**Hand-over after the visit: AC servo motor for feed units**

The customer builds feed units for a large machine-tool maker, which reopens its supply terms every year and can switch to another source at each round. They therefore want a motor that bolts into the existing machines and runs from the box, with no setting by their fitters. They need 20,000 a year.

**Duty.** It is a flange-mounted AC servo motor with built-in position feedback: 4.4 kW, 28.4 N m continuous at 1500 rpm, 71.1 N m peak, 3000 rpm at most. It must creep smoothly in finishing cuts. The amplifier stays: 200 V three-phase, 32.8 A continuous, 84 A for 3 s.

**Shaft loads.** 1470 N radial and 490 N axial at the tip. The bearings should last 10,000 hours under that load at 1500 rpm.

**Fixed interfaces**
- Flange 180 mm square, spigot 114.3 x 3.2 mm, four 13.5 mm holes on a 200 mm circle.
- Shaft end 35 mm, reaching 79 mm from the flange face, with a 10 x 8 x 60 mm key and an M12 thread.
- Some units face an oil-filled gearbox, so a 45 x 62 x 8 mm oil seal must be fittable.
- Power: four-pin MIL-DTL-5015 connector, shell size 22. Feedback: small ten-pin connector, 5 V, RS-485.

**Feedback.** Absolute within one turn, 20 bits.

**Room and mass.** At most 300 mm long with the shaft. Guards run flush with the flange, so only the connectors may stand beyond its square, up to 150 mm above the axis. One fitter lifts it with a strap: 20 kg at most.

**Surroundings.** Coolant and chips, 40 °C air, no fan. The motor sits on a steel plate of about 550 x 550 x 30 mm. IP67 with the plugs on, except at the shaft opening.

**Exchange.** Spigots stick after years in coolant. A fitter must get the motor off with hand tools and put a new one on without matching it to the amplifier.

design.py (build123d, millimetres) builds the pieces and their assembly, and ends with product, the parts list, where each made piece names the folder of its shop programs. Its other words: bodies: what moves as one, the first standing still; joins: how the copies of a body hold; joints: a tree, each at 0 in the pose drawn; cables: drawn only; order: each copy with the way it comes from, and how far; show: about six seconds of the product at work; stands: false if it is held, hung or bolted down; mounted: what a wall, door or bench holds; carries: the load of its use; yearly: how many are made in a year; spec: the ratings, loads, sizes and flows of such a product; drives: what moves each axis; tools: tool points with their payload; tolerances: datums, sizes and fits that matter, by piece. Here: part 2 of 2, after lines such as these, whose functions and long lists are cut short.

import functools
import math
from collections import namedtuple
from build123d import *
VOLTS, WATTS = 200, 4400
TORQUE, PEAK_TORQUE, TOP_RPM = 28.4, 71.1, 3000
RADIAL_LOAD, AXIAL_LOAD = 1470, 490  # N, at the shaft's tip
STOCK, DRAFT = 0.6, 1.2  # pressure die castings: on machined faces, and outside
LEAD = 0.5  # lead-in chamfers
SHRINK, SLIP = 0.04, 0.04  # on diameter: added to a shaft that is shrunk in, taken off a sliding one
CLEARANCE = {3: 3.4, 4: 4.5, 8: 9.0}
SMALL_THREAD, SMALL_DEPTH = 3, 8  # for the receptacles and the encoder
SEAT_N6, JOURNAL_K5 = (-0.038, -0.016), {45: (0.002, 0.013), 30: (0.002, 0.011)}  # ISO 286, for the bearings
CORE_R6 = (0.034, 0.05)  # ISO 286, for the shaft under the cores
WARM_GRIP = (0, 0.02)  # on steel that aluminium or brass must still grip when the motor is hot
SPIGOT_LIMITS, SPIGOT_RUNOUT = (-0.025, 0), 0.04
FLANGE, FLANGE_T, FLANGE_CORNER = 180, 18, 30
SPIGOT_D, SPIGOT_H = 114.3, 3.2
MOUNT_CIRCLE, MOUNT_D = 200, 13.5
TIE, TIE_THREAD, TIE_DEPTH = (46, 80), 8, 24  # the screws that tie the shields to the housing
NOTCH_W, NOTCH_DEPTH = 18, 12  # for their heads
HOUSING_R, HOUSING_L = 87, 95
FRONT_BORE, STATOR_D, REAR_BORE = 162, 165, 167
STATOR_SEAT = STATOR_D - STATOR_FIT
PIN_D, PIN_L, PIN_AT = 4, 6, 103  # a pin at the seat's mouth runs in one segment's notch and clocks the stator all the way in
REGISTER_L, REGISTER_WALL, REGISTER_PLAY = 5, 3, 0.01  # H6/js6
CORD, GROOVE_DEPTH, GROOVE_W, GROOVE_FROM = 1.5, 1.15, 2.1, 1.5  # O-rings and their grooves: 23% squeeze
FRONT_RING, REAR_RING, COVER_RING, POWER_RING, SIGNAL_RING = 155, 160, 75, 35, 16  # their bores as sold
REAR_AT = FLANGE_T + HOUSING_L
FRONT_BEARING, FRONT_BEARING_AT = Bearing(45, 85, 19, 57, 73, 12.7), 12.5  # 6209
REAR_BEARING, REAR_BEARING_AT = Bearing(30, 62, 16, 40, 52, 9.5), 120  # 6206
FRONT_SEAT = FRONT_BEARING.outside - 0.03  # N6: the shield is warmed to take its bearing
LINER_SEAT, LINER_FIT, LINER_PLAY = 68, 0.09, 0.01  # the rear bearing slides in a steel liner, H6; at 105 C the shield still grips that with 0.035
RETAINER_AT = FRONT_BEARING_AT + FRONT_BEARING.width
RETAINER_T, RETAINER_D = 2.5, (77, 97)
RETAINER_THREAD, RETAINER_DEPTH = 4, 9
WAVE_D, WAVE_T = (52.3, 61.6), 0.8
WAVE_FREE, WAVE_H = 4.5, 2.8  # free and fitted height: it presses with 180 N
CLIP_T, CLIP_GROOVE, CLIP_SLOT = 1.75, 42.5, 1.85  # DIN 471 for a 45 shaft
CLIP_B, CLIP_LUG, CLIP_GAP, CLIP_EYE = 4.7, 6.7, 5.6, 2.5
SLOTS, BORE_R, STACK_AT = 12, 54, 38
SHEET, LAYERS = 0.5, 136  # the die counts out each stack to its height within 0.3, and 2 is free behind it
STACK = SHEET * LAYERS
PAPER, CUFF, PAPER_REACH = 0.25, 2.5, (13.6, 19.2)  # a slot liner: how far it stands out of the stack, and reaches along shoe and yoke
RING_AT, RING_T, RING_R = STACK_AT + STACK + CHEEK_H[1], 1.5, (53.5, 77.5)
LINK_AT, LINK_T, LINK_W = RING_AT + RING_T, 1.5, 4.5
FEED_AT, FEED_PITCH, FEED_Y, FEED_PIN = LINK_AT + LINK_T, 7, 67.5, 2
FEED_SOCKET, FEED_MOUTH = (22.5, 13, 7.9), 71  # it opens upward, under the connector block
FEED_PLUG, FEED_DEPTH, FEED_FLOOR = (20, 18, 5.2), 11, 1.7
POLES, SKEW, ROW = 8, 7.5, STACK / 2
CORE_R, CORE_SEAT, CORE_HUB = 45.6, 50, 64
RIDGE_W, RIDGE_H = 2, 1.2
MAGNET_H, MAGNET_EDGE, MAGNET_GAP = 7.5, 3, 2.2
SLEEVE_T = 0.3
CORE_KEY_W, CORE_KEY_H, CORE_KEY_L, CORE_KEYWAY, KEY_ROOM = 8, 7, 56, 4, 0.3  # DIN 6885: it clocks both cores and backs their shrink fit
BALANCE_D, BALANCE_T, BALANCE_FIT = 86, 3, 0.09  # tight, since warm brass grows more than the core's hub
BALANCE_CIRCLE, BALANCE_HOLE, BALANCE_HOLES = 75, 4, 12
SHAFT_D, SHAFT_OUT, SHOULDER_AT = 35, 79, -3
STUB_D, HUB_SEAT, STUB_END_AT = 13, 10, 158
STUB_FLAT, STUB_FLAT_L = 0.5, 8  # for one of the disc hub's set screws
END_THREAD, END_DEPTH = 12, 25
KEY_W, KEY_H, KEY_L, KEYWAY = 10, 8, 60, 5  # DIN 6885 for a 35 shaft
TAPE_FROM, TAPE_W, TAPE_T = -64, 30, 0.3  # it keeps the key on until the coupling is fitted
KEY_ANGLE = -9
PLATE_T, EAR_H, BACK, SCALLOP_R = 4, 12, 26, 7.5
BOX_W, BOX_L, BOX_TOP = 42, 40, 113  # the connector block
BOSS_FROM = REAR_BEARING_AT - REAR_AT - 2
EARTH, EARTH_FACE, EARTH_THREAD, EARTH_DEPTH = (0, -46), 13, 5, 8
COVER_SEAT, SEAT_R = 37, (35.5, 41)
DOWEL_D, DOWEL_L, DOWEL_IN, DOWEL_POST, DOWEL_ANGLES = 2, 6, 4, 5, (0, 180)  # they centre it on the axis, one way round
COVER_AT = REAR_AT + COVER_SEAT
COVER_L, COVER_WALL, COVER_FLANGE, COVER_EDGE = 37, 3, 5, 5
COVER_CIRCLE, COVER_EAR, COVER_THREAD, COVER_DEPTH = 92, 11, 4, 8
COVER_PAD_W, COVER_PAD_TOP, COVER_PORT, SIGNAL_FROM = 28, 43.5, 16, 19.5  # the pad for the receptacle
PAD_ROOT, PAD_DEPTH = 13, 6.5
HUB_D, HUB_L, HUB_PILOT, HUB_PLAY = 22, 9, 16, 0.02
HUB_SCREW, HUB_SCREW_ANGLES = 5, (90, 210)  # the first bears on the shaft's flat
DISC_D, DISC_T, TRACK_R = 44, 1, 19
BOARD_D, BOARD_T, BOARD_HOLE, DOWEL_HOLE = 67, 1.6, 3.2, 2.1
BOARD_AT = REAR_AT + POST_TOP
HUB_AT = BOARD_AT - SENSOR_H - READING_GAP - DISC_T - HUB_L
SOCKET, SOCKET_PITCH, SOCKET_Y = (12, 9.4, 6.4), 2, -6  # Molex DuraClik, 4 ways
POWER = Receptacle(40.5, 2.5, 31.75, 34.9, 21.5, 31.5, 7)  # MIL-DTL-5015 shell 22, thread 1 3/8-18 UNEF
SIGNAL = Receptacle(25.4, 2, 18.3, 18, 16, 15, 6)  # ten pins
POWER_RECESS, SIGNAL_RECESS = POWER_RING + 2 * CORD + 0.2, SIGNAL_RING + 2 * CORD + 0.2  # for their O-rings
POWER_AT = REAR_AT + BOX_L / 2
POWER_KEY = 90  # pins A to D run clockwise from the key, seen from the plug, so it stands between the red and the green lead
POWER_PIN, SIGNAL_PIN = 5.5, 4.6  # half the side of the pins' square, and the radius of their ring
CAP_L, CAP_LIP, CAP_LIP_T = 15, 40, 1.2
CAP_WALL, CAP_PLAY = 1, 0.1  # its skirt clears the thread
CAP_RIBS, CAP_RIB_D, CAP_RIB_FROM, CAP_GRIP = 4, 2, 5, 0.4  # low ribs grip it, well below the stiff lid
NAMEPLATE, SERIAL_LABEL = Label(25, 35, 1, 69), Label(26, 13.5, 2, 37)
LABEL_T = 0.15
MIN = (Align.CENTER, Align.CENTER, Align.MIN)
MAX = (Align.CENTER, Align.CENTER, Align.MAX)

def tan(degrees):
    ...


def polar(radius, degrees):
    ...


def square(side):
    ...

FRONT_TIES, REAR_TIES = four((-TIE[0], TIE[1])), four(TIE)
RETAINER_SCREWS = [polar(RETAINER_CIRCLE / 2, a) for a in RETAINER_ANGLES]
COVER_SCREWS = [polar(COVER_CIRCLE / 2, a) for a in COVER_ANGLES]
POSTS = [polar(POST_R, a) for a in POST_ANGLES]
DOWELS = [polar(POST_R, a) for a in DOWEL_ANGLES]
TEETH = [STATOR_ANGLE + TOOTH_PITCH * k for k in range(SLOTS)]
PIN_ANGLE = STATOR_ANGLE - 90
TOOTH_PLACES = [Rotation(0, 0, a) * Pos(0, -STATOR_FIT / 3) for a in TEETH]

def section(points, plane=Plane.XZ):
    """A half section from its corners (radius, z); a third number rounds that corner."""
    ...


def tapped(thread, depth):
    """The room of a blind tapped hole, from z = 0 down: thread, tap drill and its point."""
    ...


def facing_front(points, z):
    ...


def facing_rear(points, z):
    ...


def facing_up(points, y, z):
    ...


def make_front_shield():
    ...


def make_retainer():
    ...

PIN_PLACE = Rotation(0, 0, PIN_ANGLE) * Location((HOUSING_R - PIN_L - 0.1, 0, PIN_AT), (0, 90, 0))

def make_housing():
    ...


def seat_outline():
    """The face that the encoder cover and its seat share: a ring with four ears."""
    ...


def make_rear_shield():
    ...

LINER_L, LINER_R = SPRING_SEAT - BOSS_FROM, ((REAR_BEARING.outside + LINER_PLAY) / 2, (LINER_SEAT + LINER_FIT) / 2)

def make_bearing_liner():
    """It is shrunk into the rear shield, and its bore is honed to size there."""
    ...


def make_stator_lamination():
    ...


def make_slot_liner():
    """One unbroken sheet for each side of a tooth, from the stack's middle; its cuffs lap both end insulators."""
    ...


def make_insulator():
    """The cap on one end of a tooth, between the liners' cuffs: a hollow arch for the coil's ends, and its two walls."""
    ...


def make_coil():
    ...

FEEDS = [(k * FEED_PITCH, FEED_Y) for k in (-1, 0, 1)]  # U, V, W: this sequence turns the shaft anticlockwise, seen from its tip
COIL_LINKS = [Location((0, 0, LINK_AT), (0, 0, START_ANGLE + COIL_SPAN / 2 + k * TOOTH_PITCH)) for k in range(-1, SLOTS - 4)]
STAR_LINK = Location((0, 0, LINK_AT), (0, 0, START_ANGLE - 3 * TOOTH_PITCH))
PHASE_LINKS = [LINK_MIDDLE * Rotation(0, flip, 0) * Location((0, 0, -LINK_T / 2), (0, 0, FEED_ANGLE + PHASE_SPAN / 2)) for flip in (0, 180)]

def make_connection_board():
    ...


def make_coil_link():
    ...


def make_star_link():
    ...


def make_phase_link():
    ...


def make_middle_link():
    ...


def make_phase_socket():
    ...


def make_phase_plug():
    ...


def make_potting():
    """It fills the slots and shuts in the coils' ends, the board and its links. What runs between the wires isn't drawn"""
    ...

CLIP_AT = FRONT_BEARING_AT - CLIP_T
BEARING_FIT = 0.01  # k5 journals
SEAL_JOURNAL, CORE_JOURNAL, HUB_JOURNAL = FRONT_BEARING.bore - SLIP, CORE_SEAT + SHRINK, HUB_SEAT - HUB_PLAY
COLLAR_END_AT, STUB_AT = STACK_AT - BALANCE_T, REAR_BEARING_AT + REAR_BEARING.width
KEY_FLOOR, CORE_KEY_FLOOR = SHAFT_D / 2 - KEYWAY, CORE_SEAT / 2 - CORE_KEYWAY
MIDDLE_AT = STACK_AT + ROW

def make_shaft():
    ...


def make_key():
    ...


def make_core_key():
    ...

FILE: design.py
def make_key_tape():
    top = KEY_FLOOR + KEY_H
    reach = math.hypot(KEY_W / 2, top)
    touch = polar(SHAFT_D / 2, math.degrees(math.atan2(top, KEY_W / 2) - math.acos(SHAFT_D / 2 / reach)))
    with BuildPart() as tape:
        with BuildSketch() as wrap:
            Circle(SHAFT_D / 2)
            Polygon(touch, (KEY_W / 2, top), (-KEY_W / 2, top), (-touch[0], touch[1]), align=None)
            inside = wrap.sketch_local
            offset(amount=TAPE_T)
            add(inside, mode=Mode.SUBTRACT)
        extrude(amount=TAPE_W)
    return tape.part


def core_outline():
    with BuildSketch() as outline:
        Circle(CORE_R)
        with PolarLocations(CORE_R, POLES, 180 / POLES + SKEW / 2):
            RectangleRounded(2 * RIDGE_H, RIDGE_W, 0.4)
    return outline.sketch


def core_bore(d):
    with BuildSketch() as bore:
        Circle(d / 2)
        RectangleRounded(CORE_KEY_W + SLIP, CORE_KEY_FLOOR + CORE_KEY_H + KEY_ROOM, 0.4, align=(Align.CENTER, Align.MIN))
    return bore.sketch


CORE_L, CORE_HUB_R = ROW + BALANCE_T, (CORE_HUB + BALANCE_FIT) / 2


def make_rotor_core():
    """The core under one row of magnets, with a ridge between each two and a hub for the balance ring.
    Its poles stand half the offset from the keyway, and the two cores are shrunk on back to back, at 200 C."""
    r = CORE_SEAT / 2
    with BuildPart() as core:
        extrude(core_outline(), amount=ROW)
        Cylinder(CORE_HUB_R, CORE_L, align=MIN)
        chamfer(core.edges().sort_by(Axis.Z)[-1], LEAD)
        revolve(section([(0, 0), (r + LEAD, 0), (r, LEAD), (r, CORE_L - LEAD), (r + LEAD, CORE_L), (0, CORE_L)]), Axis.Z, mode=Mode.SUBTRACT)
        extrude(core_bore(CORE_SEAT - 1), amount=CORE_L, mode=Mode.SUBTRACT)
    return core.part


MAGNET_HALF = 180 / POLES - math.degrees(MAGNET_GAP / 2 / CORE_R)


def make_magnet():
    half = MAGNET_HALF
    with BuildPart() as magnet:
        with BuildSketch():
            with BuildLine():
                ThreePointArc(polar(CORE_R, -half), (CORE_R, 0), polar(CORE_R, half))
                ThreePointArc(polar(CORE_R + MAGNET_EDGE, -half), (CORE_R + MAGNET_H, 0), polar(CORE_R + MAGNET_EDGE, half))
                for side in (-half, half):
                    Line(polar(CORE_R, side), polar(CORE_R + MAGNET_EDGE, side))
            make_face()
        extrude(amount=ROW)
    return magnet.part


def make_sleeve():
    """Glass tape, wound over one row under tension and cured: it follows the magnets' crowns and runs straight between them."""
    x, y = polar(CORE_R + MAGNET_EDGE, MAGNET_HALF)
    rise = CORE_R + MAGNET_H - x
    crown = (rise**2 + y**2) / (2 * rise)
    with BuildPart() as sleeve:
        with BuildSketch():
            RegularPolygon(CORE_R + MAGNET_H - crown, POLES)
            inside = offset(amount=crown)
            offset(amount=SLEEVE_T)
            add(inside, mode=Mode.SUBTRACT)
        extrude(amount=ROW)
    return sleeve.part


def make_balance_ring():
    """Weights go into its holes when the rotor is balanced."""
    with BuildPart() as ring:
        with BuildSketch():
            Circle(BALANCE_D / 2)
            with PolarLocations(BALANCE_CIRCLE / 2, BALANCE_HOLES):
                Circle(BALANCE_HOLE / 2, mode=Mode.SUBTRACT)
        extrude(amount=BALANCE_T)
        Hole(CORE_HUB / 2)
        chamfer(ring.edges(Select.LAST).filter_by(GeomType.CIRCLE).sort_by(Axis.Z)[0], LEAD)
    return ring.part


# ---------------------------------------------------------------- encoder

COVER_R = SEAT_R[0] + COVER_WALL + 0.5


def cover_room():
    end = COVER_L - COVER_WALL
    with BuildPart() as room:
        revolve(section([(0, -STOCK), (SEAT_R[0], -STOCK), (SEAT_R[0] - end * tan(1.8), end, COVER_EDGE - COVER_WALL), (0, end)]), Axis.Z)
    return room.part


def port_core():
    with BuildPart() as core:
        with Locations(*facing_up([(0, 0)], COVER_PAD_TOP + STOCK, SIGNAL_FROM)):
            Cone(COVER_PORT / 2 - 1, COVER_PORT / 2 - 0.3, PAD_ROOT + STOCK, align=MAX)
    return core.part


@functools.cache
def encoder_cover_casting():
    with BuildPart() as casting:
        revolve(section([(0, -STOCK), (COVER_R, -STOCK), (COVER_R - COVER_L * tan(DRAFT + 0.4), COVER_L, COVER_EDGE), (0, COVER_L)]), Axis.Z)
        extrude(Pos(0, 0, COVER_FLANGE) * seat_outline(), amount=-COVER_FLANGE - STOCK, taper=-2)
        with BuildSketch(Plane.XZ.offset(PAD_ROOT - COVER_PAD_TOP)):  # pad for the receptacle
            with Locations((0, SIGNAL_FROM)):
                RectangleRounded(COVER_PAD_W, COVER_PAD_W, 4)
        extrude(amount=-PAD_ROOT - STOCK, taper=1.5)
        add(port_core(), mode=Mode.SUBTRACT)
        add(cover_room(), mode=Mode.SUBTRACT)
    return casting.part


def make_encoder_cover():
    with BuildPart() as cover:
        add(encoder_cover_casting())
        split(bisect_by=Plane.XY)
        with Locations(*COVER_SCREWS):
            Cylinder(CLEARANCE[COVER_THREAD] / 2, COVER_FLANGE, align=MIN, mode=Mode.SUBTRACT)
        with Locations(*facing_up([(0, 0)], COVER_PAD_TOP, SIGNAL_FROM)):
            Box(COVER_PAD_W + 4, 2 * COVER_L, 4, align=MIN, mode=Mode.SUBTRACT)
            Cylinder(COVER_PORT / 2, COVER_PAD_TOP / 2, align=MAX, mode=Mode.SUBTRACT)
            Cylinder(SIGNAL_RECESS / 2, GROOVE_DEPTH, align=MAX, mode=Mode.SUBTRACT)
        with Locations(*facing_up(square(SIGNAL.screws), COVER_PAD_TOP, SIGNAL_FROM)):
            add(tapped(SMALL_THREAD, PAD_DEPTH), mode=Mode.SUBTRACT)
    return cover.part


HUB_PILOT_L = DISC_T + 0.5


def make_disc_hub():
    top, pilot, edge = HUB_L + HUB_PILOT_L, (HUB_PILOT - SLIP) / 2, 0.3
    with BuildPart() as hub:
        revolve(section([(HUB_SEAT / 2 + LEAD, 0), (HUB_D / 2 - edge, 0), (HUB_D / 2, edge), (HUB_D / 2, HUB_L),
                         (pilot, HUB_L), (pilot, top - edge), (HUB_PILOT / 2 - edge, top), (HUB_SEAT / 2, top), (HUB_SEAT / 2, LEAD)]), Axis.Z)
        with Locations(*[Rotation(0, 0, a) * Location((0, 0, HUB_SCREW), (0, 90, 0)) for a in HUB_SCREW_ANGLES]):
            Cylinder(SMALL_THREAD / 2, HUB_D, align=MIN, mode=Mode.SUBTRACT)
    return hub.part


def make_code_disc():
    with BuildPart() as disc:
        with BuildSketch():
            Circle(DISC_D / 2)
            Circle(HUB_PILOT / 2, mode=Mode.SUBTRACT)
        extrude(amount=DISC_T)
    return disc.part


def make_encoder_board():
    with BuildPart() as board:
        with BuildSketch():
            Circle(BOARD_D / 2)
            with Locations(*POSTS):
                Circle(BOARD_HOLE / 2, mode=Mode.SUBTRACT)
            with Locations(*DOWELS):
                Circle(DOWEL_HOLE / 2, mode=Mode.SUBTRACT)
        extrude(amount=BOARD_T)
    return board.part


# ---------------------------------------------------------------- receptacles, cap and labels

def flange_plate(sizes):
    """A receptacle's square flange with its four screw holes."""
    with BuildSketch() as plate:
        RectangleRounded(sizes.flange, sizes.flange, (sizes.flange - sizes.screws) / 2)
        with Locations(*square(sizes.screws)):
            Circle(RECEPTACLE_HOLE / 2, mode=Mode.SUBTRACT)
    return plate.sketch


RECEPTACLE_HOLE, CUP_L = 3.1, 7
SIGNAL_PINS = [polar(SIGNAL_PIN, a) for a in range(0, 360, 45)] + [(-1.4, 0), (1.4, 0)]


def receptacle(sizes, pins, pin_d, cup_d):
    """From the flange's underside: threaded shell, key and pins above, barrel and solder cups below."""
    _, thick, _, thread, high, barrel, barrel_l = sizes
    shell = thread / 2 - 1.8
    with BuildPart() as part:
        extrude(flange_plate(sizes), amount=thick)
        revolve(section([(0, -barrel_l), (barrel / 2, -barrel_l), (barrel / 2, thick), (thread / 2 + 1, thick), (thread / 2 + 1, thick + 2.5),
                         (thread / 2, thick + 2.5), (thread / 2, high - 0.6), (thread / 2 - 0.6, high),
                         (shell, high), (shell, thick + 3), (0, thick + 3)]), Axis.Z)
        with Locations((0, shell, thick)):
            Box(2, 2, high - thick - 1, align=MIN)
        with Locations(*pins):
            Cylinder(pin_d / 2, high - 3, align=MIN)
            Cylinder(cup_d / 2, barrel_l + CUP_L, align=MAX)
    return part.part


def make_power_receptacle():
    return receptacle(POWER, square(2 * POWER_PIN), 3.6, 6)


def make_encoder_receptacle():
    return receptacle(SIGNAL, SIGNAL_PINS, 1, 1.6)


def make_cap():
    """From the rim of the receptacle, whose thread its ribs grip."""
    bore, lean, mouth = (POWER.thread + CAP_PLAY) / 2, CAP_L * tan(0.6), CAP_LIP_T - CAP_L
    with BuildPart() as cap:
        with PolarLocations((POWER.thread - CAP_GRIP + CAP_RIB_D) / 2, CAP_RIBS, 45):
            with Locations((0, 0, mouth + LEAD)):
                Cylinder(CAP_RIB_D / 2, -mouth - LEAD - CAP_RIB_FROM, align=MIN)
        chamfer(cap.edges().filter_by(GeomType.CIRCLE), 1.5 * LEAD)
        Cylinder(bore + CAP_WALL / 2, CAP_L, align=MAX, mode=Mode.INTERSECT)
        revolve(section([(0, CAP_LIP_T), (CAP_LIP / 2 - 0.05, CAP_LIP_T, 0.4), (CAP_LIP / 2, 0), (bore + CAP_WALL + lean, 0, 0.5),
                         (bore + CAP_WALL, mouth), (bore + lean, mouth), (bore, 0, 0.5), (0, 0)]), Axis.Z)
    return cap.part


def label(sizes):
    """A blank label that lies on the round of the housing."""
    with BuildPart() as part:
        with BuildSketch(Plane.XZ):
            RectangleRounded(sizes.across, sizes.along, sizes.corner)
        extrude(amount=-FLANGE)
        Cylinder(HOUSING_R + LABEL_T, FLANGE, rotation=(0, 0, -90), mode=Mode.INTERSECT)
        Cylinder(HOUSING_R, FLANGE, rotation=(0, 0, -90), mode=Mode.SUBTRACT)
    return part.part


def make_nameplate():
    return label(NAMEPLATE)


def make_serial_label():
    return label(SERIAL_LABEL)


# ---------------------------------------------------------------- standard parts

SOCKET_HEAD = {4: (7, 4, 3), 8: (13, 8, 6)}  # ISO 4762: head, its height, key
ROUND_HEAD = {3: (5.6, 2.4), 4: (7.6, 2.2), 5: (9.5, 3.7)}  # ISO 7045 M3 and M5, ISO 7380 M4
SPRING_WASHER = {3: (3.1, 5.6, 1), 4: (4.1, 7, 1.2), 5: (5.1, 8.8, 1.6), 8: (8.1, 12.7, 2)}  # DIN 7980: bore, outside, thickness
LUG_HOLE, LUG_W, LUG_T, LUG_REACH, LUG_TUBE, LUG_BORE, LUG_BARREL = 5.3, 9.5, 1.7, 18, 5.5, 3.8, 8


def shank(d, length):
    return [(0, -length), (0.38 * d, -length), (d / 2, 0.12 * d - length), (d / 2, 0)]


def make_socket_screw(d, length):
    head, high, key = SOCKET_HEAD[d]
    with BuildPart() as screw:
        revolve(section([*shank(d, length), (head / 2, 0), (head / 2, 0.9 * high), (0.45 * head, high), (0, high)]), Axis.Z)
        with BuildSketch(Plane.XY.offset(high)):
            RegularPolygon(key / 2, 6, major_radius=False)
        extrude(amount=-0.55 * high, mode=Mode.SUBTRACT)
    return screw.part


def make_round_screw(d, length, key=0):
    head, high = ROUND_HEAD[d]
    with BuildPart() as screw:
        revolve(section([*shank(d, length), (head / 2, 0), (head / 2, high, (0.85 if key else 0.6) * high), (0, high)]), Axis.Z)
        with BuildSketch(Plane.XY.offset(high)):
            if key:
                RegularPolygon(key / 2, 6, major_radius=False)
            else:
                Rectangle(0.5 * head, 0.12 * head)
                Rectangle(0.12 * head, 0.5 * head)
        extrude(amount=-0.6 * high, mode=Mode.SUBTRACT)
    return screw.part


def make_set_screw(d, length):
    with BuildPart() as screw:
        revolve(section([*shank(d, length), (0, 0)]), Axis.Z)
        with BuildSketch():
            RegularPolygon(d / 4, 6, major_radius=False)
        extrude(amount=-2, mode=Mode.SUBTRACT)
    return screw.part


def make_spring_washer(d):
    bore, outside, thick = SPRING_WASHER[d]
    with BuildPart() as washer:
        with BuildSketch():
            Circle(outside / 2)
            Circle(bore / 2, mode=Mode.SUBTRACT)
            Rectangle(outside, 0.6, align=(Align.MIN, Align.CENTER), mode=Mode.SUBTRACT)
        extrude(amount=thick)
    return washer.part


def make_pin(d, length):
    with BuildPart() as pin:
        Cylinder(d / 2, length, align=MIN)
        chamfer(pin.edges().filter_by(GeomType.CIRCLE), d / 10)
    return pin.part


def make_inner_ring(sizes):
    bore, outside, wide, shoulder, _, ball = sizes
    with BuildPart() as ring:
        revolve(section([(bore / 2, 0, 1), (shoulder / 2, 0), (shoulder / 2, wide), (bore / 2, wide, 1)]), Axis.Z)
        with Locations((0, 0, wide / 2)):
            Torus((bore + outside) / 4, (ball + SLIP) / 2, mode=Mode.SUBTRACT)
    return ring.part


def make_outer_ring(sizes):
    """With the two seals, and the row of balls as one ring."""
    bore, outside, wide, inner, shoulder, ball = sizes
    side = [(outside / 2, 0, 1), (shoulder / 2 + 1, 0), (shoulder / 2 + 1, 0.8), (inner / 2 + 0.1, 0.8), (inner / 2 + 0.1, 1.4), (shoulder / 2, 1.4)]
    with BuildPart() as ring:
        revolve(section([*side, *[(r, wide - z, *rest) for r, z, *rest in reversed(side)]]), Axis.Z)
        with Locations((0, 0, wide / 2)):
            Torus((bore + outside) / 4, ball / 2)
    return ring.part


def make_wave_washer():
    wave = (WAVE_H - WAVE_T) / 2
    rims = [Edge.make_spline([(*polar(d / 2, a), wave + wave * math.cos(math.radians(3 * a))) for a in range(0, 360, 10)], periodic=True) for d in WAVE_D]
    with BuildPart() as washer:
        extrude(Face.make_surface_from_curves(*rims), amount=WAVE_T, dir=(0, 0, 1))
    return washer.part


def make_circlip():
    inner, lug = CLIP_GROOVE / 2, 2 * CLIP_EYE
    across = (CLIP_GAP + lug) / 2
    with BuildPart() as clip:
        with BuildSketch():
            with Locations((0, 0.2 * CLIP_B)):
                Circle(inner + 0.8 * CLIP_B)
            Rectangle(CLIP_GAP + 2 * lug, inner + CLIP_LUG, align=(Align.CENTER, Align.MAX))
            Circle(inner + CLIP_LUG, mode=Mode.INTERSECT)
            Circle(inner, mode=Mode.SUBTRACT)
            Rectangle(CLIP_GAP, 2 * inner, align=(Align.CENTER, Align.MAX), mode=Mode.SUBTRACT)
            with Locations(*[(s * across, -math.sqrt((inner + CLIP_LUG - CLIP_EYE) ** 2 - across**2)) for s in (-1, 1)]):
                Circle(CLIP_EYE / 2, mode=Mode.SUBTRACT)
        extrude(amount=CLIP_T)
    return clip.part


def make_o_ring(fitted_bore):
    with BuildPart() as ring:
        Torus((fitted_bore + CORD) / 2, CORD / 2)
    return ring.part


def make_earth_lug():
    """The wire leaves along +x."""
    with BuildPart() as lug:
        with BuildSketch():
            Circle(LUG_W / 2)
            Polygon((0, -LUG_W / 2), (LUG_REACH - LUG_BARREL + 1, -LUG_TUBE / 4), (LUG_REACH - LUG_BARREL + 1, LUG_TUBE / 4), (0, LUG_W / 2), align=None)
            Circle(LUG_HOLE / 2, mode=Mode.SUBTRACT)
        extrude(amount=LUG_T)
        with Locations(Location((LUG_REACH, 0, LUG_TUBE / 2 + 0.2), (0, 90, 0))):
            Cylinder(LUG_TUBE / 2, LUG_BARREL, align=MAX)
            Cylinder(LUG_BORE / 2, LUG_BARREL - 1.5, align=MAX, mode=Mode.SUBTRACT)
    return lug.part


PLUG = (SOCKET[0] - 1.6, SOCKET[1] + 2, SOCKET[2] - 2)


def make_encoder_plug():
    """It lies in the socket, from the board's face; its leads leave along -y."""
    with BuildPart() as plug:
        with Locations((0, SOCKET[1] / 2 - 1, 1)):
            Box(*PLUG, align=(Align.CENTER, Align.MAX, Align.MIN))
            Box(3, PLUG[1], PLUG[2] + 0.4, align=(Align.CENTER, Align.MAX, Align.MIN))  # key
    return plug.part


def make_encoder_socket():
    with BuildPart() as socket:
        Box(*SOCKET, align=MIN)
        add(make_encoder_plug(), mode=Mode.SUBTRACT)
    return socket.part


# ---------------------------------------------------------------- assembly

MOTOR = Plane((0, 0, FLANGE / 2), x_dir=(-1, 0, 0), z_dir=(0, 1, 0)).location  # it lies on its flange, the shaft toward -y
FLIP = Rotation(0, 180, 0)


def at(station, angle=0):
    return MOTOR * Location((0, 0, station), (0, 0, angle))


def spot(x, y, station):
    """A point of the motor in the product's frame."""
    return [-x, station, y + FLANGE / 2]


def way(x, y, z):
    return [-x, z, y]


def on_top(y, station):
    return MOTOR * facing_up([(0, 0)], y, station)[0]


def on_washers(places, d):
    return [place * Pos(0, 0, SPRING_WASHER[d][2]) for place in places]


SIGNAL_AT, EARTH_AT = COVER_AT + SIGNAL_FROM, REAR_AT + EARTH_FACE
GROOVE_MIDDLE = GROOVE_FROM + GROOVE_W / 2
EARTH_HEADING = 172
TIE_L, SET_SCREW_L = 30, 5
ROTOR_ROWS = [at(MIDDLE_AT, KEY_ANGLE) * FLIP, at(MIDDLE_AT, KEY_ANGLE)]
POLE = Rotation(0, 0, SKEW / 2)
HUB_SCREWS = [at(HUB_AT + HUB_SCREW, KEY_ANGLE + a) * Location((seat + SET_SCREW_L, 0, 0), (0, 90, 0))
              for a, seat in zip(HUB_SCREW_ANGLES, (HUB_SEAT / 2 - STUB_FLAT, HUB_JOURNAL / 2))]

if __name__ == "__main__":
    lamination, insulator, coil, magnet = make_stator_lamination(), make_insulator(), make_coil(), make_magnet()
    slot_liner, coil_link, phase_link = make_slot_liner(), make_coil_link(), make_phase_link()
    core, sleeve, balance_ring, dowel = make_rotor_core(), make_sleeve(), make_balance_ring(), make_pin(DOWEL_D, DOWEL_L)
    tie_screw, cover_screw = make_socket_screw(TIE_THREAD, TIE_L), make_socket_screw(COVER_THREAD, 12)
    retainer_screw, set_screw = make_round_screw(RETAINER_THREAD, 10, key=2.5), make_set_screw(SMALL_THREAD, SET_SCREW_L)
    power_screw, small_screw = make_round_screw(SMALL_THREAD, 10), make_round_screw(SMALL_THREAD, 8)
    washer = {d: make_spring_washer(d) for d in SPRING_WASHER}
    ties = [MOTOR * p for p in facing_front(FRONT_TIES, NOTCH_DEPTH) + facing_rear(REAR_TIES, REAR_AT + EAR_H)]
    earth = [MOTOR * p for p in facing_front([EARTH], EARTH_AT - LUG_T)]
    cover_ears = [MOTOR * p for p in facing_rear(COVER_SCREWS, COVER_AT + COVER_FLANGE)]
    power_flange = [MOTOR * p for p in facing_up(square(POWER.screws), BOX_TOP + POWER.thick, POWER_AT)]
    signal_flange = [MOTOR * p for p in facing_up(square(SIGNAL.screws), COVER_PAD_TOP + SIGNAL.thick, SIGNAL_AT)]
    encoder_posts = [MOTOR * p for p in facing_rear(POSTS, BOARD_AT + BOARD_T)]
    assembly = Compound(children=[
        at(FLANGE_T) * make_housing(),  # Housing-1
        at(0) * make_front_shield(),  # Front shield-1
        at(REAR_AT) * make_rear_shield(),  # Rear shield-1
        *[place * washer[TIE_THREAD] for place in ties],  # Tie washer
        *[place * tie_screw for place in on_washers(ties, TIE_THREAD)],  # Tie screw
        at(FLANGE_T + GROOVE_MIDDLE) * make_o_ring(FRONT_BORE - 2 * GROOVE_DEPTH),  # Front O-ring-1
        at(REAR_AT - GROOVE_MIDDLE) * make_o_ring(REAR_BORE - 2 * GROOVE_DEPTH),  # Rear O-ring-1
        MOTOR * PIN_PLACE * make_pin(PIN_D, PIN_L),  # Stator pin-1
        *[at(STACK_AT + k * SHEET) * tooth * lamination for tooth in TOOTH_PLACES for k in range(LAYERS)],  # Stator lamination
        *[place * insulator for tooth in TOOTH_PLACES for place in (at(STACK_AT) * tooth * FLIP, at(STACK_AT + STACK) * tooth)],  # Tooth insulator
        *[place * slot_liner for tooth in TOOTH_PLACES for place in (at(MIDDLE_AT) * tooth * FLIP, at(MIDDLE_AT) * tooth)],  # Slot liner
        *[at(STACK_AT) * tooth * coil for tooth in TOOTH_PLACES],  # Coil
        at(RING_AT) * make_connection_board(),  # Connection board-1
        *[MOTOR * place * coil_link for place in COIL_LINKS],  # Coil link
        MOTOR * STAR_LINK * make_star_link(),  # Star link-1
        *[MOTOR * place * phase_link for place in PHASE_LINKS],  # Phase link
        at(LINK_AT) * make_middle_link(),  # Middle link-1
        at(FEED_AT) * make_phase_socket(),  # Phase socket-1
        at(FEED_AT) * make_phase_plug(),  # Phase plug-1
        at(0) * make_potting(),  # Potting-1
        at(0, KEY_ANGLE) * make_shaft(),  # Shaft-1
        at(0, KEY_ANGLE) * make_key(),  # Key-1
        at(TAPE_FROM, KEY_ANGLE) * make_key_tape(),  # Key tape-1
        at(0, KEY_ANGLE) * make_core_key(),  # Core key-1
        *[row * core for row in ROTOR_ROWS],  # Rotor core
        *[row * POLE * Rotation(0, 0, 360 / POLES * k) * magnet for row in ROTOR_ROWS for k in range(POLES)],  # Magnet
        *[row * POLE * sleeve for row in ROTOR_ROWS],  # Magnet sleeve
        *[row * Pos(0, 0, ROW) * balance_ring for row in ROTOR_ROWS],  # Balance ring
        at(FRONT_BEARING_AT) * make_inner_ring(FRONT_BEARING),  # Front bearing inner ring-1
        at(FRONT_BEARING_AT) * make_outer_ring(FRONT_BEARING),  # Front bearing outer ring-1
        at(CLIP_AT) * make_circlip(),  # Circlip-1
        at(RETAINER_AT) * make_retainer(),  # Bearing retainer-1
        *[MOTOR * p * retainer_screw for p in facing_rear(RETAINER_SCREWS, RETAINER_AT + RETAINER_T)],  # Retainer screw
        at(REAR_BEARING_AT) * make_inner_ring(REAR_BEARING),  # Rear bearing inner ring-1
        at(REAR_BEARING_AT) * make_outer_ring(REAR_BEARING),  # Rear bearing outer ring-1
        at(REAR_AT + BOSS_FROM) * make_bearing_liner(),  # Bearing liner-1
        at(STUB_AT) * make_wave_washer(),  # Wave washer-1
        MOTOR * Location((*EARTH, EARTH_AT), (180, 0, -EARTH_HEADING)) * make_earth_lug(),  # Earth lug-1
        earth[0] * washer[EARTH_THREAD],  # Earth washer-1
        on_washers(earth, EARTH_THREAD)[0] * make_round_screw(EARTH_THREAD, 10),  # Earth screw-1
        on_top(BOX_TOP - GROOVE_DEPTH / 2, POWER_AT) * make_o_ring(POWER_RING),  # Power O-ring-1
        on_top(BOX_TOP, POWER_AT) * Rotation(0, 0, POWER_KEY) * make_power_receptacle(),  # Power receptacle-1
        *[place * washer[SMALL_THREAD] for place in power_flange + signal_flange],  # Receptacle washer
        *[place * power_screw for place in on_washers(power_flange, SMALL_THREAD)],  # Receptacle screw
        on_top(BOX_TOP + POWER.height, POWER_AT) * make_cap(),  # Dust cap-1
        *[MOTOR * p * dowel for p in facing_rear(DOWELS, BOARD_AT - DOWEL_IN)],  # Board dowel
        at(HUB_AT, KEY_ANGLE) * make_disc_hub(),  # Disc hub-1
        at(HUB_AT + HUB_L) * make_code_disc(),  # Code disc-1
        *[place * set_screw for place in HUB_SCREWS],  # Set screw
        at(BOARD_AT) * make_encoder_board(),  # Encoder board-1
        at(BOARD_AT + BOARD_T) * Pos(0, SOCKET_Y) * make_encoder_socket(),  # Encoder socket-1
        at(BOARD_AT + BOARD_T) * Pos(0, SOCKET_Y) * make_encoder_plug(),  # Encoder plug-1
        at(COVER_AT - GROOVE_DEPTH / 2) * make_o_ring(COVER_RING),  # Cover O-ring-1
        at(COVER_AT) * make_encoder_cover(),  # Encoder cover-1
        *[place * washer[COVER_THREAD] for place in cover_ears],  # Cover washer
        *[place * cover_screw for place in on_washers(cover_ears, COVER_THREAD)],  # Cover screw
        on_top(COVER_PAD_TOP - GROOVE_DEPTH / 2, SIGNAL_AT) * make_o_ring(SIGNAL_RING),  # Encoder O-ring-1
        on_top(COVER_PAD_TOP, SIGNAL_AT) * make_encoder_receptacle(),  # Encoder receptacle-1
        *[place * small_screw for place in encoder_posts + on_washers(signal_flange, SMALL_THREAD)],  # Encoder screw
        at(NAMEPLATE.station) * make_nameplate(),  # Nameplate-1
        at(SERIAL_LABEL.station) * make_serial_label(),  # Serial label-1
    ])


def copies(name, count, first=1):
    return [f"{name}-{k}" for k in range(first, first + count)]


def made(folder, material, finish, **more):
    return {"folder": folder, "material": material, "finish": finish, **more}


def bought(name, material, finish, grams, **more):
    return {"bought": name, "material": material, "finish": finish, "grams": grams, **more}


def spring_washer(d, grams):
    bore, outside, thick = SPRING_WASHER[d]
    return bought(f"spring lock washer M{d}, DIN 7980, square section, {bore} x {outside} x {thick}", "spring steel", "blackened steel", grams)


def o_ring(bore):
    return {"bought": f"ORING {bore}x{CORD}", "material": "rubber FKM"}


def fit(d, z, size, nominal=None, **more):
    """A round face at this z of its piece: its class on the size as drawn, or its limits on the nominal size."""
    return {"at": [d / 2, 0, z], "size": size if isinstance(size, str) else [round((nominal or d) - d + limit, 3) for limit in size], **more}


def register_fits(bore, face, way):
    """The lands on both sides of its O-ring."""
    return [fit(bore - REGISTER_PLAY, face + way * z, "js6") for z in (GROOVE_FROM / 2, REGISTER_L - 2 * LEAD)]


def put(names, side=None, travel=30, **more):
    step = {"put": [names] if isinstance(names, str) else names, **more}
    return {**step, "from": side, "travel": travel} if side else step


def wire(d, colour, *points):
    """A lead through points (x, y, station), each followed by its direction."""
    return {"d": d, "finish": f"{colour} plastic", "through": [["stator", spot(*p[:3]), way(*p[3:])] for p in points]}


def barrel(place, reach, heading, station):
    (x, y), (u, v) = place, polar(1, heading)
    return x + reach * u, y + reach * v, station, u, v, 0


def power_cup(across, along):
    return across * POWER_PIN, BOX_TOP - POWER.barrel_l - CUP_L, POWER_AT + along * POWER_PIN, 0, 1, 0


def phase_lead(k, colour, *cup):
    """Short and stiff: it is soldered at the bench, and takes the plug down into its socket as the receptacle is put on."""
    return wire(POWER_WIRE, colour, (FEEDS[k][0], FEED_MOUTH - FEED_DEPTH + FEED_PLUG[1], FEED_AT + FEED_FLOOR + FEED_PLUG[2] / 2, 0, 1, 0), power_cup(*cup))


def earth_lead():
    """It lies between the potting and the shield's floor, in a bow that lets the receptacle lift 20 and draw its plug."""
    lane = [(*polar(radius, a), station, *polar(1, heading), rise) for radius, a, station, heading, rise in EARTH_WAY]
    return wire(POWER_WIRE, "green", barrel(EARTH, LUG_REACH, EARTH_HEADING, EARTH_AT - LUG_TUBE / 2 - 0.2), *lane, power_cup(-1, 1))


def signal_lead(k, colour):
    """From one of the plug's contacts, in a loop that lets the cover lift clear of the plug, to its cup in the receptacle."""
    x, y, z = (k - 1.5) * SOCKET_PITCH, SOCKET_Y + SOCKET[1] / 2 - 1 - PLUG[1], BOARD_AT + BOARD_T + 1 + PLUG[2] / 2
    across, along = SIGNAL_PINS[(4, 3, 1, 0)[k]]
    return wire(SIGNAL_WIRE, colour, (x, y, z, 0, -1, 0), (x, y - 4, z + 4, 0, 0, 1), (x, y, z + 8, 0, 1, 0), (x, y + 8, z + 8, 0, 1, 0), (x, y + 12, z + 12, 0, 0, 1),
                (x, y + 16, z + 16, 0, 1, 0), (x, y + 28, z + 2, 0, 1, 0), (across, COVER_PAD_TOP - SIGNAL.barrel_l - CUP_L, SIGNAL_AT + along, 0, 1, 0))

FRONT, REAR, TOP, DOWN = [0, -1, 0], [0, 1, 0], [0, 0, 1], [0, 0, -1]
POWER_WIRE, SIGNAL_WIRE = 4.2, 0.9  # 6 mm2 and AWG 28, in PTFE
EARTH_WAY = ((48, 222, 127, 130, 0.4), (51, 198, 131.3, 115, 0), (65, 160, 131.3, 80, 0), (64, 122, 131.3, 30, 0), (79, 100, 132.5, 88, 0.1))  # radius, angle, station, heading, rise
SHAFT_TIP = spot(0, 0, -SHAFT_OUT)
STACKS = [copies("Stator lamination", LAYERS, 1 + k * LAYERS) for k in range(SLOTS)]
INSULATORS, COILS, MAGNETS = copies("Tooth insulator", 2 * SLOTS), copies("Coil", SLOTS), copies("Magnet", 2 * POLES)
LINERS, LINKS = copies("Slot liner", 2 * SLOTS), copies("Coil link", len(COIL_LINKS))
FRONT_BEARING_NAME = "deep-groove ball bearing 6209-2RS C3, 45 x 85 x 19, FKM seals, polyurea grease for 160 C"
REAR_BEARING_NAME = "deep-groove ball bearing 6206-2RZ C3, 30 x 62 x 16, non-contact FKM seals, polyurea grease for 160 C"
LOCKED = {"Front shield-1": copies("Retainer screw", 3), "Rear shield-1": copies("Encoder screw", 3), "Disc hub-1": copies("Set screw", 2)}
SOLDERED = {**{name: [COILS[k - 1], COILS[k + 2]] for k, name in enumerate(LINKS)}, "Star link-1": COILS[-4:-1],
            "Phase link-1": [COILS[1], "Phase socket-1"], "Middle link-1": [COILS[0], "Phase socket-1"], "Phase link-2": [COILS[-1], "Phase socket-1"]}
BLACK = "#2b2627 paint"

product = {
    "name": "AC servo motor, 180 flange, 4.4 kW",
    "yearly": 20000,
    "pieces": {
        "Housing": made("housing", "aluminium 6063-T6", BLACK),
        "Front shield": made("front_shield", "aluminium A380", "aluminium", inside=BLACK),  # it is black but for its machined faces
        "Rear shield": made("rear_shield", "aluminium A380", BLACK),
        "Encoder cover": made("encoder_cover", "aluminium A380", BLACK),
        "Stator lamination": made("stator_lamination", "electrical steel M400-50A", "grey steel"),
        "Tooth insulator": made("tooth_insulator", "PPS-GF40", "ivory plastic"),
        "Coil": made("coil", "copper", "copper"),  # soft enamelled wire, class H, wound onto its tooth
        "Connection board": made("connection_board", "PPS-GF40", "ivory plastic"),
        "Coil link": made("coil_link", "copper", "tin"),
        "Star link": made("star_link", "copper", "tin"),
        "Phase link": made("phase_link", "copper", "tin"),
        "Middle link": made("middle_link", "copper", "tin"),
        "Shaft": made("shaft", "steel C45", "bright steel"),
        "Rotor core": made("rotor_core", "sintered steel", "grey steel"),
        "Balance ring": made("balance_ring", "brass C260", "brass"),
        "Bearing retainer": made("bearing_retainer", "structural steel S355", "zinc steel"),
        "Disc hub": made("disc_hub", "aluminium 6061-T6", "anodised aluminium"),
        "Bearing liner": made("bearing_liner", "steel C45", "bright steel"),
        "Encoder board": made("encoder_board", "FR4", "green"),
        "Dust cap": made("dust_cap", "LDPE", "#f0302c plastic", flexible=True),
        "Magnet": bought(f"arc magnet, neodymium N42UH, 180 C, R{CORE_R} x {MAGNET_H} x {ROW:g}", "neodymium", "nickel", 54),
        "Magnet sleeve": bought("glass-fibre banding tape with B-stage resin, class H, 0.15 thick, two layers wound at 500 N", "glass-fibre epoxy", "#d8cf9a plastic", 6),
        "Slot liner": bought(f"slot liner, aramid laminate NKN {PAPER} thick, class H, 9 kV, cut to {STACK + 2 * CUFF:g} and creased", "aramid paper", "#efe3bd plastic", 0.7),
        "Potting": bought("potting resin, filled epoxy, 1 W/mK, class H, cast under vacuum", "epoxy resin", "#3a3430 plastic", 660),
        "Core key": bought(f"parallel key DIN6885 A {CORE_KEY_W} x {CORE_KEY_H} x {CORE_KEY_L}, steel C45", "steel C45", "bright steel", 24),
        "Front bearing inner ring": bought(FRONT_BEARING_NAME, "bearing steel 100Cr6", "bright steel", 130),
        "Front bearing outer ring": bought(FRONT_BEARING_NAME, "bearing steel 100Cr6", "bright steel", 290),
        "Rear bearing inner ring": bought(REAR_BEARING_NAME, "bearing steel 100Cr6", "bright steel", 60),
        "Rear bearing outer ring": bought(REAR_BEARING_NAME, "bearing steel 100Cr6", "bright steel", 140),
        "Wave washer": bought(f"wave spring washer for bearing 6206, 61.6 x 52.3 x {WAVE_T}, free height {WAVE_FREE}, 180 N at {WAVE_H}", "spring steel", "bright steel", 5.2),
        "Circlip": bought("shaft circlip DIN 471 45 x 1.75, groove 42.5 x 1.85", "spring steel", "bright steel", 7.2, flexible=True),
        "Key": bought("parallel key DIN6885 AB 10 x 8 x 60, steel C45", "steel C45", "bright steel", 37),
        "Key tape": bought("adhesive tape, PVC, 30 wide", "PVC", "#4a3d42 plastic", 1.3),
        "Front O-ring": o_ring(FRONT_RING),  # both are drawn as fitted, stretched by 3%
        "Rear O-ring": o_ring(REAR_RING),
        "Cover O-ring": o_ring(COVER_RING),
        "Power O-ring": o_ring(POWER_RING),
        "Encoder O-ring": o_ring(SIGNAL_RING),
        "Stator pin": {"bought": f"ISO2338 {PIN_D}x{PIN_L}"},
        "Board dowel": {"bought": f"ISO2338 {DOWEL_D}x{DOWEL_L}"},
        "Tie screw": {"bought": f"ISO4762 M8x{TIE_L}", "finish": "blackened steel"},
        "Tie washer": spring_washer(TIE_THREAD, 1.1),
        "Earth washer": {**spring_washer(EARTH_THREAD, 0.5), "finish": "zinc steel"},
        "Cover washer": spring_washer(COVER_THREAD, 0.2),
        "Receptacle washer": spring_washer(SMALL_THREAD, 0.1),
        "Retainer screw": {"bought": "ISO7380 M4x10"},
        "Cover screw": {"bought": "ISO4762 M4x12", "finish": "blackened steel"},
        "Receptacle screw": {"bought": "ISO7045 M3x10", "finish": "blackened steel"},
        "Encoder screw": {"bought": "ISO7045 M3x8"},
        "Set screw": {"bought": f"ISO4026 M3x{SET_SCREW_L}"},
        "Earth screw": {"bought": "ISO7045 M5x10"},
        "Earth lug": bought("bare ring terminal 6 mm2, M5", "copper, tinned", "tin", 2.2),
        "Phase socket": bought("keyed power socket, 3 poles, right-angle solder pins, floating contacts, 500 V, 45 A, 180 C", "PPS", "black plastic", 6),
        "Phase plug": bought("keyed power plug, 3 poles, crimp contacts for 6 mm2, 500 V, 45 A, 180 C", "PPS", "black plastic", 7),
        "Power receptacle": bought("circular connector MIL-DTL-5015 22-22P, panel receptacle, 4 pins, 500 V, 46 A", "aluminium", "#3a3836 paint", 55),
        "Encoder receptacle": bought("circular connector CM10-R10P, panel receptacle, 10 pins, 30 V, 3 A", "aluminium", "#3a3836 paint", 16),
        "Code disc": bought("reflective encoder code disc, chrome on glass, 44 x 16 x 1, fine track and absolute track", "glass", "chrome", 3.3),
        "Encoder socket": bought("board socket Molex DuraClik, 4 pins, right-angle, 125 C", "PA9T", "ivory plastic", 0.5),
        "Encoder plug": bought("crimp plug Molex DuraClik, 4 pins, 125 C", "PBT", "ivory plastic", 0.3),
        "Nameplate": bought("self-adhesive polyester label 25 x 35", "PET", "white plastic", 0.2),
        "Serial label": bought("self-adhesive polyester label 26 x 13.5", "PET", "white plastic", 0.1),
    },
    "bodies": {
        "stator": ["Housing-1"],
        "rotor": ["Shaft-1", "Key-1", "Key tape-1", "Core key-1", *copies("Rotor core", 2), *MAGNETS, *copies("Magnet sleeve", 2), *copies("Balance ring", 2),
                  "Front bearing inner ring-1", "Rear bearing inner ring-1", "Circlip-1", "Disc hub-1", "Code disc-1", *copies("Set screw", 2)],
    },
    "joins": [
        *[[a, b, "press"] for stack in STACKS for a, b in zip(stack, stack[1:])],  # the interlocking pegs
        *[[stack[0], "Housing-1", "glue"] for stack in STACKS],
        ["Stator pin-1", "Housing-1", "press"],  # with sealant
        *[[COILS[k // 2], name, "linked"] for k, name in enumerate(INSULATORS)],  # the wire is wound on them as on a spool
        *[[name, STACKS[k // 2][-(k % 2)], "glue"] for k, name in enumerate(INSULATORS)],  # the potting bonds all that it shuts in
        *[[name, "Potting-1", "glue"] for name in ("Housing-1", "Connection board-1", "Phase socket-1", *LINERS, *SOLDERED)],
        *[[bar, lead, "solder"] for bar, leads in SOLDERED.items() for lead in leads],  # tin-silver, with an iron: it melts at 221 C, and the PPS beside it bears 260 C
        *[[name, "Shaft-1", "press"] for name in (*copies("Rotor core", 2), "Front bearing inner ring-1", "Rear bearing inner ring-1")],
        *[[name, f"{piece}-{k // POLES + 1}", "glue"] for k, name in enumerate(MAGNETS) for piece in ("Rotor core", "Magnet sleeve")],
        *[[ring, core, "press"] for ring, core in zip(copies("Balance ring", 2), copies("Rotor core", 2))],
        ["Front bearing outer ring-1", "Front shield-1", "press"], *[[name, "Rear shield-1", "press"] for name in ("Bearing liner-1", *copies("Board dowel", 2))],
        *[[screw, piece, "glue"] for piece, screws in LOCKED.items() for screw in screws],  # thread locker, on each screw that has no lock washer
        ["Key tape-1", "Shaft-1", "glue"], ["Key tape-1", "Key-1", "glue"],
        ["Code disc-1", "Disc hub-1", "glue"], ["Phase plug-1", "Phase socket-1", "press"],
        ["Encoder socket-1", "Encoder board-1", "solder"], ["Encoder plug-1", "Encoder socket-1", "press"],  # the plug has a latch, which is not drawn
        ["Dust cap-1", "Power receptacle-1", "press"], ["Nameplate-1", "Housing-1", "glue"], ["Serial label-1", "Housing-1", "glue"],
    ],
    "tolerances": {
        "Front shield": {"features": [fit(FRONT_SEAT, RETAINER_AT - FRONT_BEARING.width / 2, SEAT_N6, FRONT_BEARING.outside), *register_fits(FRONT_BORE, FLANGE_T, 1),
                                      fit(SPIGOT_D, -SPIGOT_H / 2, SPIGOT_LIMITS, position=SPIGOT_RUNOUT)]},
        "Housing": {"features": [fit(FRONT_BORE, REGISTER_L / 2, "H6"), fit(STATOR_SEAT, HOUSING_L / 2, "JS7"), fit(REAR_BORE, HOUSING_L - REGISTER_L / 2, "H6")]},
        "Rear shield": {"features": [*register_fits(REAR_BORE, 0, -1), fit(LINER_SEAT, BOSS_FROM + LINER_L / 2, "H6")]},
        "Bearing liner": {"features": [fit(2 * LINER_R[0], LINER_L / 2, "H6"), fit(2 * LINER_R[1], LINER_L / 2, WARM_GRIP)]},
        "Shaft": {"features": [fit(CORE_JOURNAL, MIDDLE_AT, CORE_R6, CORE_SEAT),
                               *[fit(bearing.bore + BEARING_FIT, z + bearing.width / 2, JOURNAL_K5[bearing.bore], bearing.bore)
                                 for bearing, z in ((FRONT_BEARING, FRONT_BEARING_AT), (REAR_BEARING, REAR_BEARING_AT))]]},
        "Rotor core": {"features": [fit(CORE_SEAT, CORE_L / 2, "H6"), fit(2 * CORE_HUB_R, ROW + BALANCE_T / 2, WARM_GRIP)]},
        "Balance ring": {"features": [fit(CORE_HUB, BALANCE_T / 2, "H7")]},
    },
    "joints": [{"name": "shaft", "type": "hinge", "on": "stator", "moves": "rotor", "at": spot(0, 0, FRONT_BEARING_AT), "axis": FRONT}],
    # All twelve coils and sixteen magnets drive; with the magnets at 125 C they give 31.2 N m at 32.8 A and 76.4 N m at 84 A. A phase has 0.060 ohm cold;
    # at rated load, on a 550 x 550 x 30 steel plate in air of 40 C, the housing comes to 105 C and the winding to 125 C. One of each is named
    "drives": [{"joint": "shaft", "by": ["Coil-1", "Magnet-1"], "rated": TORQUE, "peak": PEAK_TORQUE, "speed": 6 * TOP_RPM, "brake": False}],
    "tools": [{"on": "Shaft-1", "at": SHAFT_TIP, "payload_kg": round(RADIAL_LOAD / 9.81)}],
    "carries": [{"on": ["Shaft-1"], "newtons": RADIAL_LOAD}],
    "stands": False,
    "mounted": ["Front shield-1"],
    "spec": {
        "grams": 16500, "size": [180, 266, 226], "volts": VOLTS, "watts": WATTS,
        "ip": 67,  # with both plugs on, and but for the shaft's opening, whose oil seal is an option
        "mates": [["Front shield-1", f"PCD {MOUNT_CIRCLE}"], ["Shaft-1", f"M{END_THREAD}"]],
        "loads": [{"on": "Shaft-1", "newtons": RADIAL_LOAD, "way": DOWN, "at": SHAFT_TIP}, {"on": "Shaft-1", "newtons": AXIAL_LOAD, "way": REAR, "at": SHAFT_TIP},
                  {"joint": "shaft", "newton_metres": PEAK_TORQUE}],
    },
    # Both rails come from the servo amplifier, which stands in a cabinet; it has the fuses and the overload trip, and its stop circuit cuts the phases
    # and brakes through resistors. There is no holding brake or fan.
    #   200 V three-phase, 32.8 A (84 A for 3 s): power receptacle A, B, C -> red, white and blue leads -> phase plug and socket -> links -> 3 x 4 coils in star.
    #   Earth: power receptacle D -> green lead -> its own screw in the rear shield.
    #   5 V, 0.3 A: encoder receptacle -> red and black leads -> plug -> encoder board.
    #   Position (20 bits, absolute within the turn) and the motor's data: RS-485 driver on the encoder board -> plug -> blue and white pair -> encoder receptacle.
    #   The commutation angle is measured on the finished motor, with the rotor locked by a winding current, and stored on the encoder board.
    "cables": [
        phase_lead(0, "red", -1, -1), phase_lead(1, "white", 1, -1), phase_lead(2, "blue", 1, 1), earth_lead(),
        *[signal_lead(k, colour) for k, colour in enumerate(("red", "black", "blue", "white"))],
    ],
    "order": [
        *[{"group": f"tooth {k + 1}", "steps": [
            put(stack[0]), *[put(name, REAR, 5) for name in stack[1:]],  # the die does this
            put(INSULATORS[2 * k], FRONT, 10), put(INSULATORS[2 * k + 1], REAR, 10),
            *[put(name, way(*polar(side, TEETH[k]), 0), 20) for name, side in zip(LINERS[2 * k:], (-1, 1))],
            put(COILS[k], in_place="wound")]} for k, stack in enumerate(STACKS)],
        {"group": "feed", "steps": [put("Phase socket-1"), put([*copies("Phase link", 2), "Middle link-1"], FRONT, 10)]},
        {"group": "stator", "steps": [
            put("@tooth 1"), *[put(f"@tooth {k + 1}", REAR, 120) for k in range(1, SLOTS)],
            put("Connection board-1", REAR, 10), put([*LINKS, "Star link-1"], REAR, 10), put("@feed", REAR, 10)]},
        {"group": "front end", "steps": [
            put("Front shield-1"), put(["Front bearing outer ring-1", "Front bearing inner ring-1"], REAR, 25), put("Bearing retainer-1", REAR, 10),
            put(copies("Retainer screw", 3), REAR, 15), put("Front O-ring-1", REAR, 20)]},
        {"group": "rotor", "steps": [
            put("Shaft-1"), put("Core key-1", way(*polar(1, 90 + KEY_ANGLE), 0), 10), *[put(name, REAR, 128) for name in copies("Rotor core", 2)],
            put("Balance ring-1", FRONT, 120), put("Balance ring-2", REAR, 55), put(MAGNETS[:POLES], FRONT, 40), put(MAGNETS[POLES:], REAR, 40),
            *[put(name, in_place="wound") for name in copies("Magnet sleeve", 2)],
            put(["Rear bearing inner ring-1", "Rear bearing outer ring-1"], REAR, 45), put("@front end", FRONT, 120), put("Circlip-1", FRONT, 95)]},
        {"group": "rear end", "steps": [
            put("Rear shield-1"), put("Bearing liner-1", FRONT, 35), put(copies("Board dowel", 2), REAR, 10),
            put("Earth lug-1", FRONT, 25), put("Earth washer-1", FRONT, 25), put("Earth screw-1", FRONT, 25),
            put("Wave washer-1", FRONT, 35), put("Rear O-ring-1", FRONT, 10)]},
        {"group": "disc", "steps": [
            put("Disc hub-1"), put("Code disc-1", REAR, 5), *[put(f"Set screw-{k + 1}", way(*polar(1, KEY_ANGLE + a), 0), 10) for k, a in enumerate(HUB_SCREW_ANGLES)]]},
        {"group": "receiver", "steps": [put("Encoder board-1"), put("Encoder socket-1", REAR, 5)]},
        {"group": "cover", "steps": [
            put("Encoder cover-1"), put("Encoder O-ring-1", TOP, 5), put("Encoder receptacle-1", TOP, 20),
            put(copies("Receptacle washer", 4, 5), TOP, 20), put(copies("Encoder screw", 4, 4), TOP, 25)]},
        put("Housing-1"), put("Stator pin-1", way(*polar(1, PIN_ANGLE), 0), 10), put("@stator", REAR, 100), put("Potting-1", in_place="poured"), put("@rotor", FRONT, 148),
        put(copies("Tie washer", 4), FRONT, 20), put(copies("Tie screw", 4), FRONT, 45),
        put("@rear end", REAR, 55), put(copies("Tie washer", 4, 5), REAR, 30), put(copies("Tie screw", 4, 5), REAR, 55),
        put("Power O-ring-1", TOP, 5), put(["Power receptacle-1", "Phase plug-1"], TOP, 60),
        put(copies("Receptacle washer", 4), TOP, 25), put(copies("Receptacle screw", 4), TOP, 30),
        put("@disc", REAR, 20), put("@receiver", REAR, 10), put(copies("Encoder screw", 3), REAR, 15), put("Encoder plug-1", DOWN, 10),
        put("Cover O-ring-1", REAR, 25), put("@cover", REAR, 30), put(copies("Cover washer", 4), REAR, 35), put(copies("Cover screw", 4), REAR, 45),
        put("Key-1", way(*polar(1, 90 + KEY_ANGLE), 0), 12), put("Key tape-1", in_place="wound"),
        put(["Nameplate-1", "Serial label-1"], TOP, 10), put("Dust cap-1", TOP, 20),
    ],
    "show": [{"move": {"shaft": 90}, "seconds": 0.8}, {"move": {"shaft": -90}, "seconds": 1}, {"move": {"shaft": 0}, "seconds": 0.7},
             {"move": {"shaft": 1080}, "seconds": 2.5, "steady": True}, {"move": {"shaft": 720}, "seconds": 1}],
}
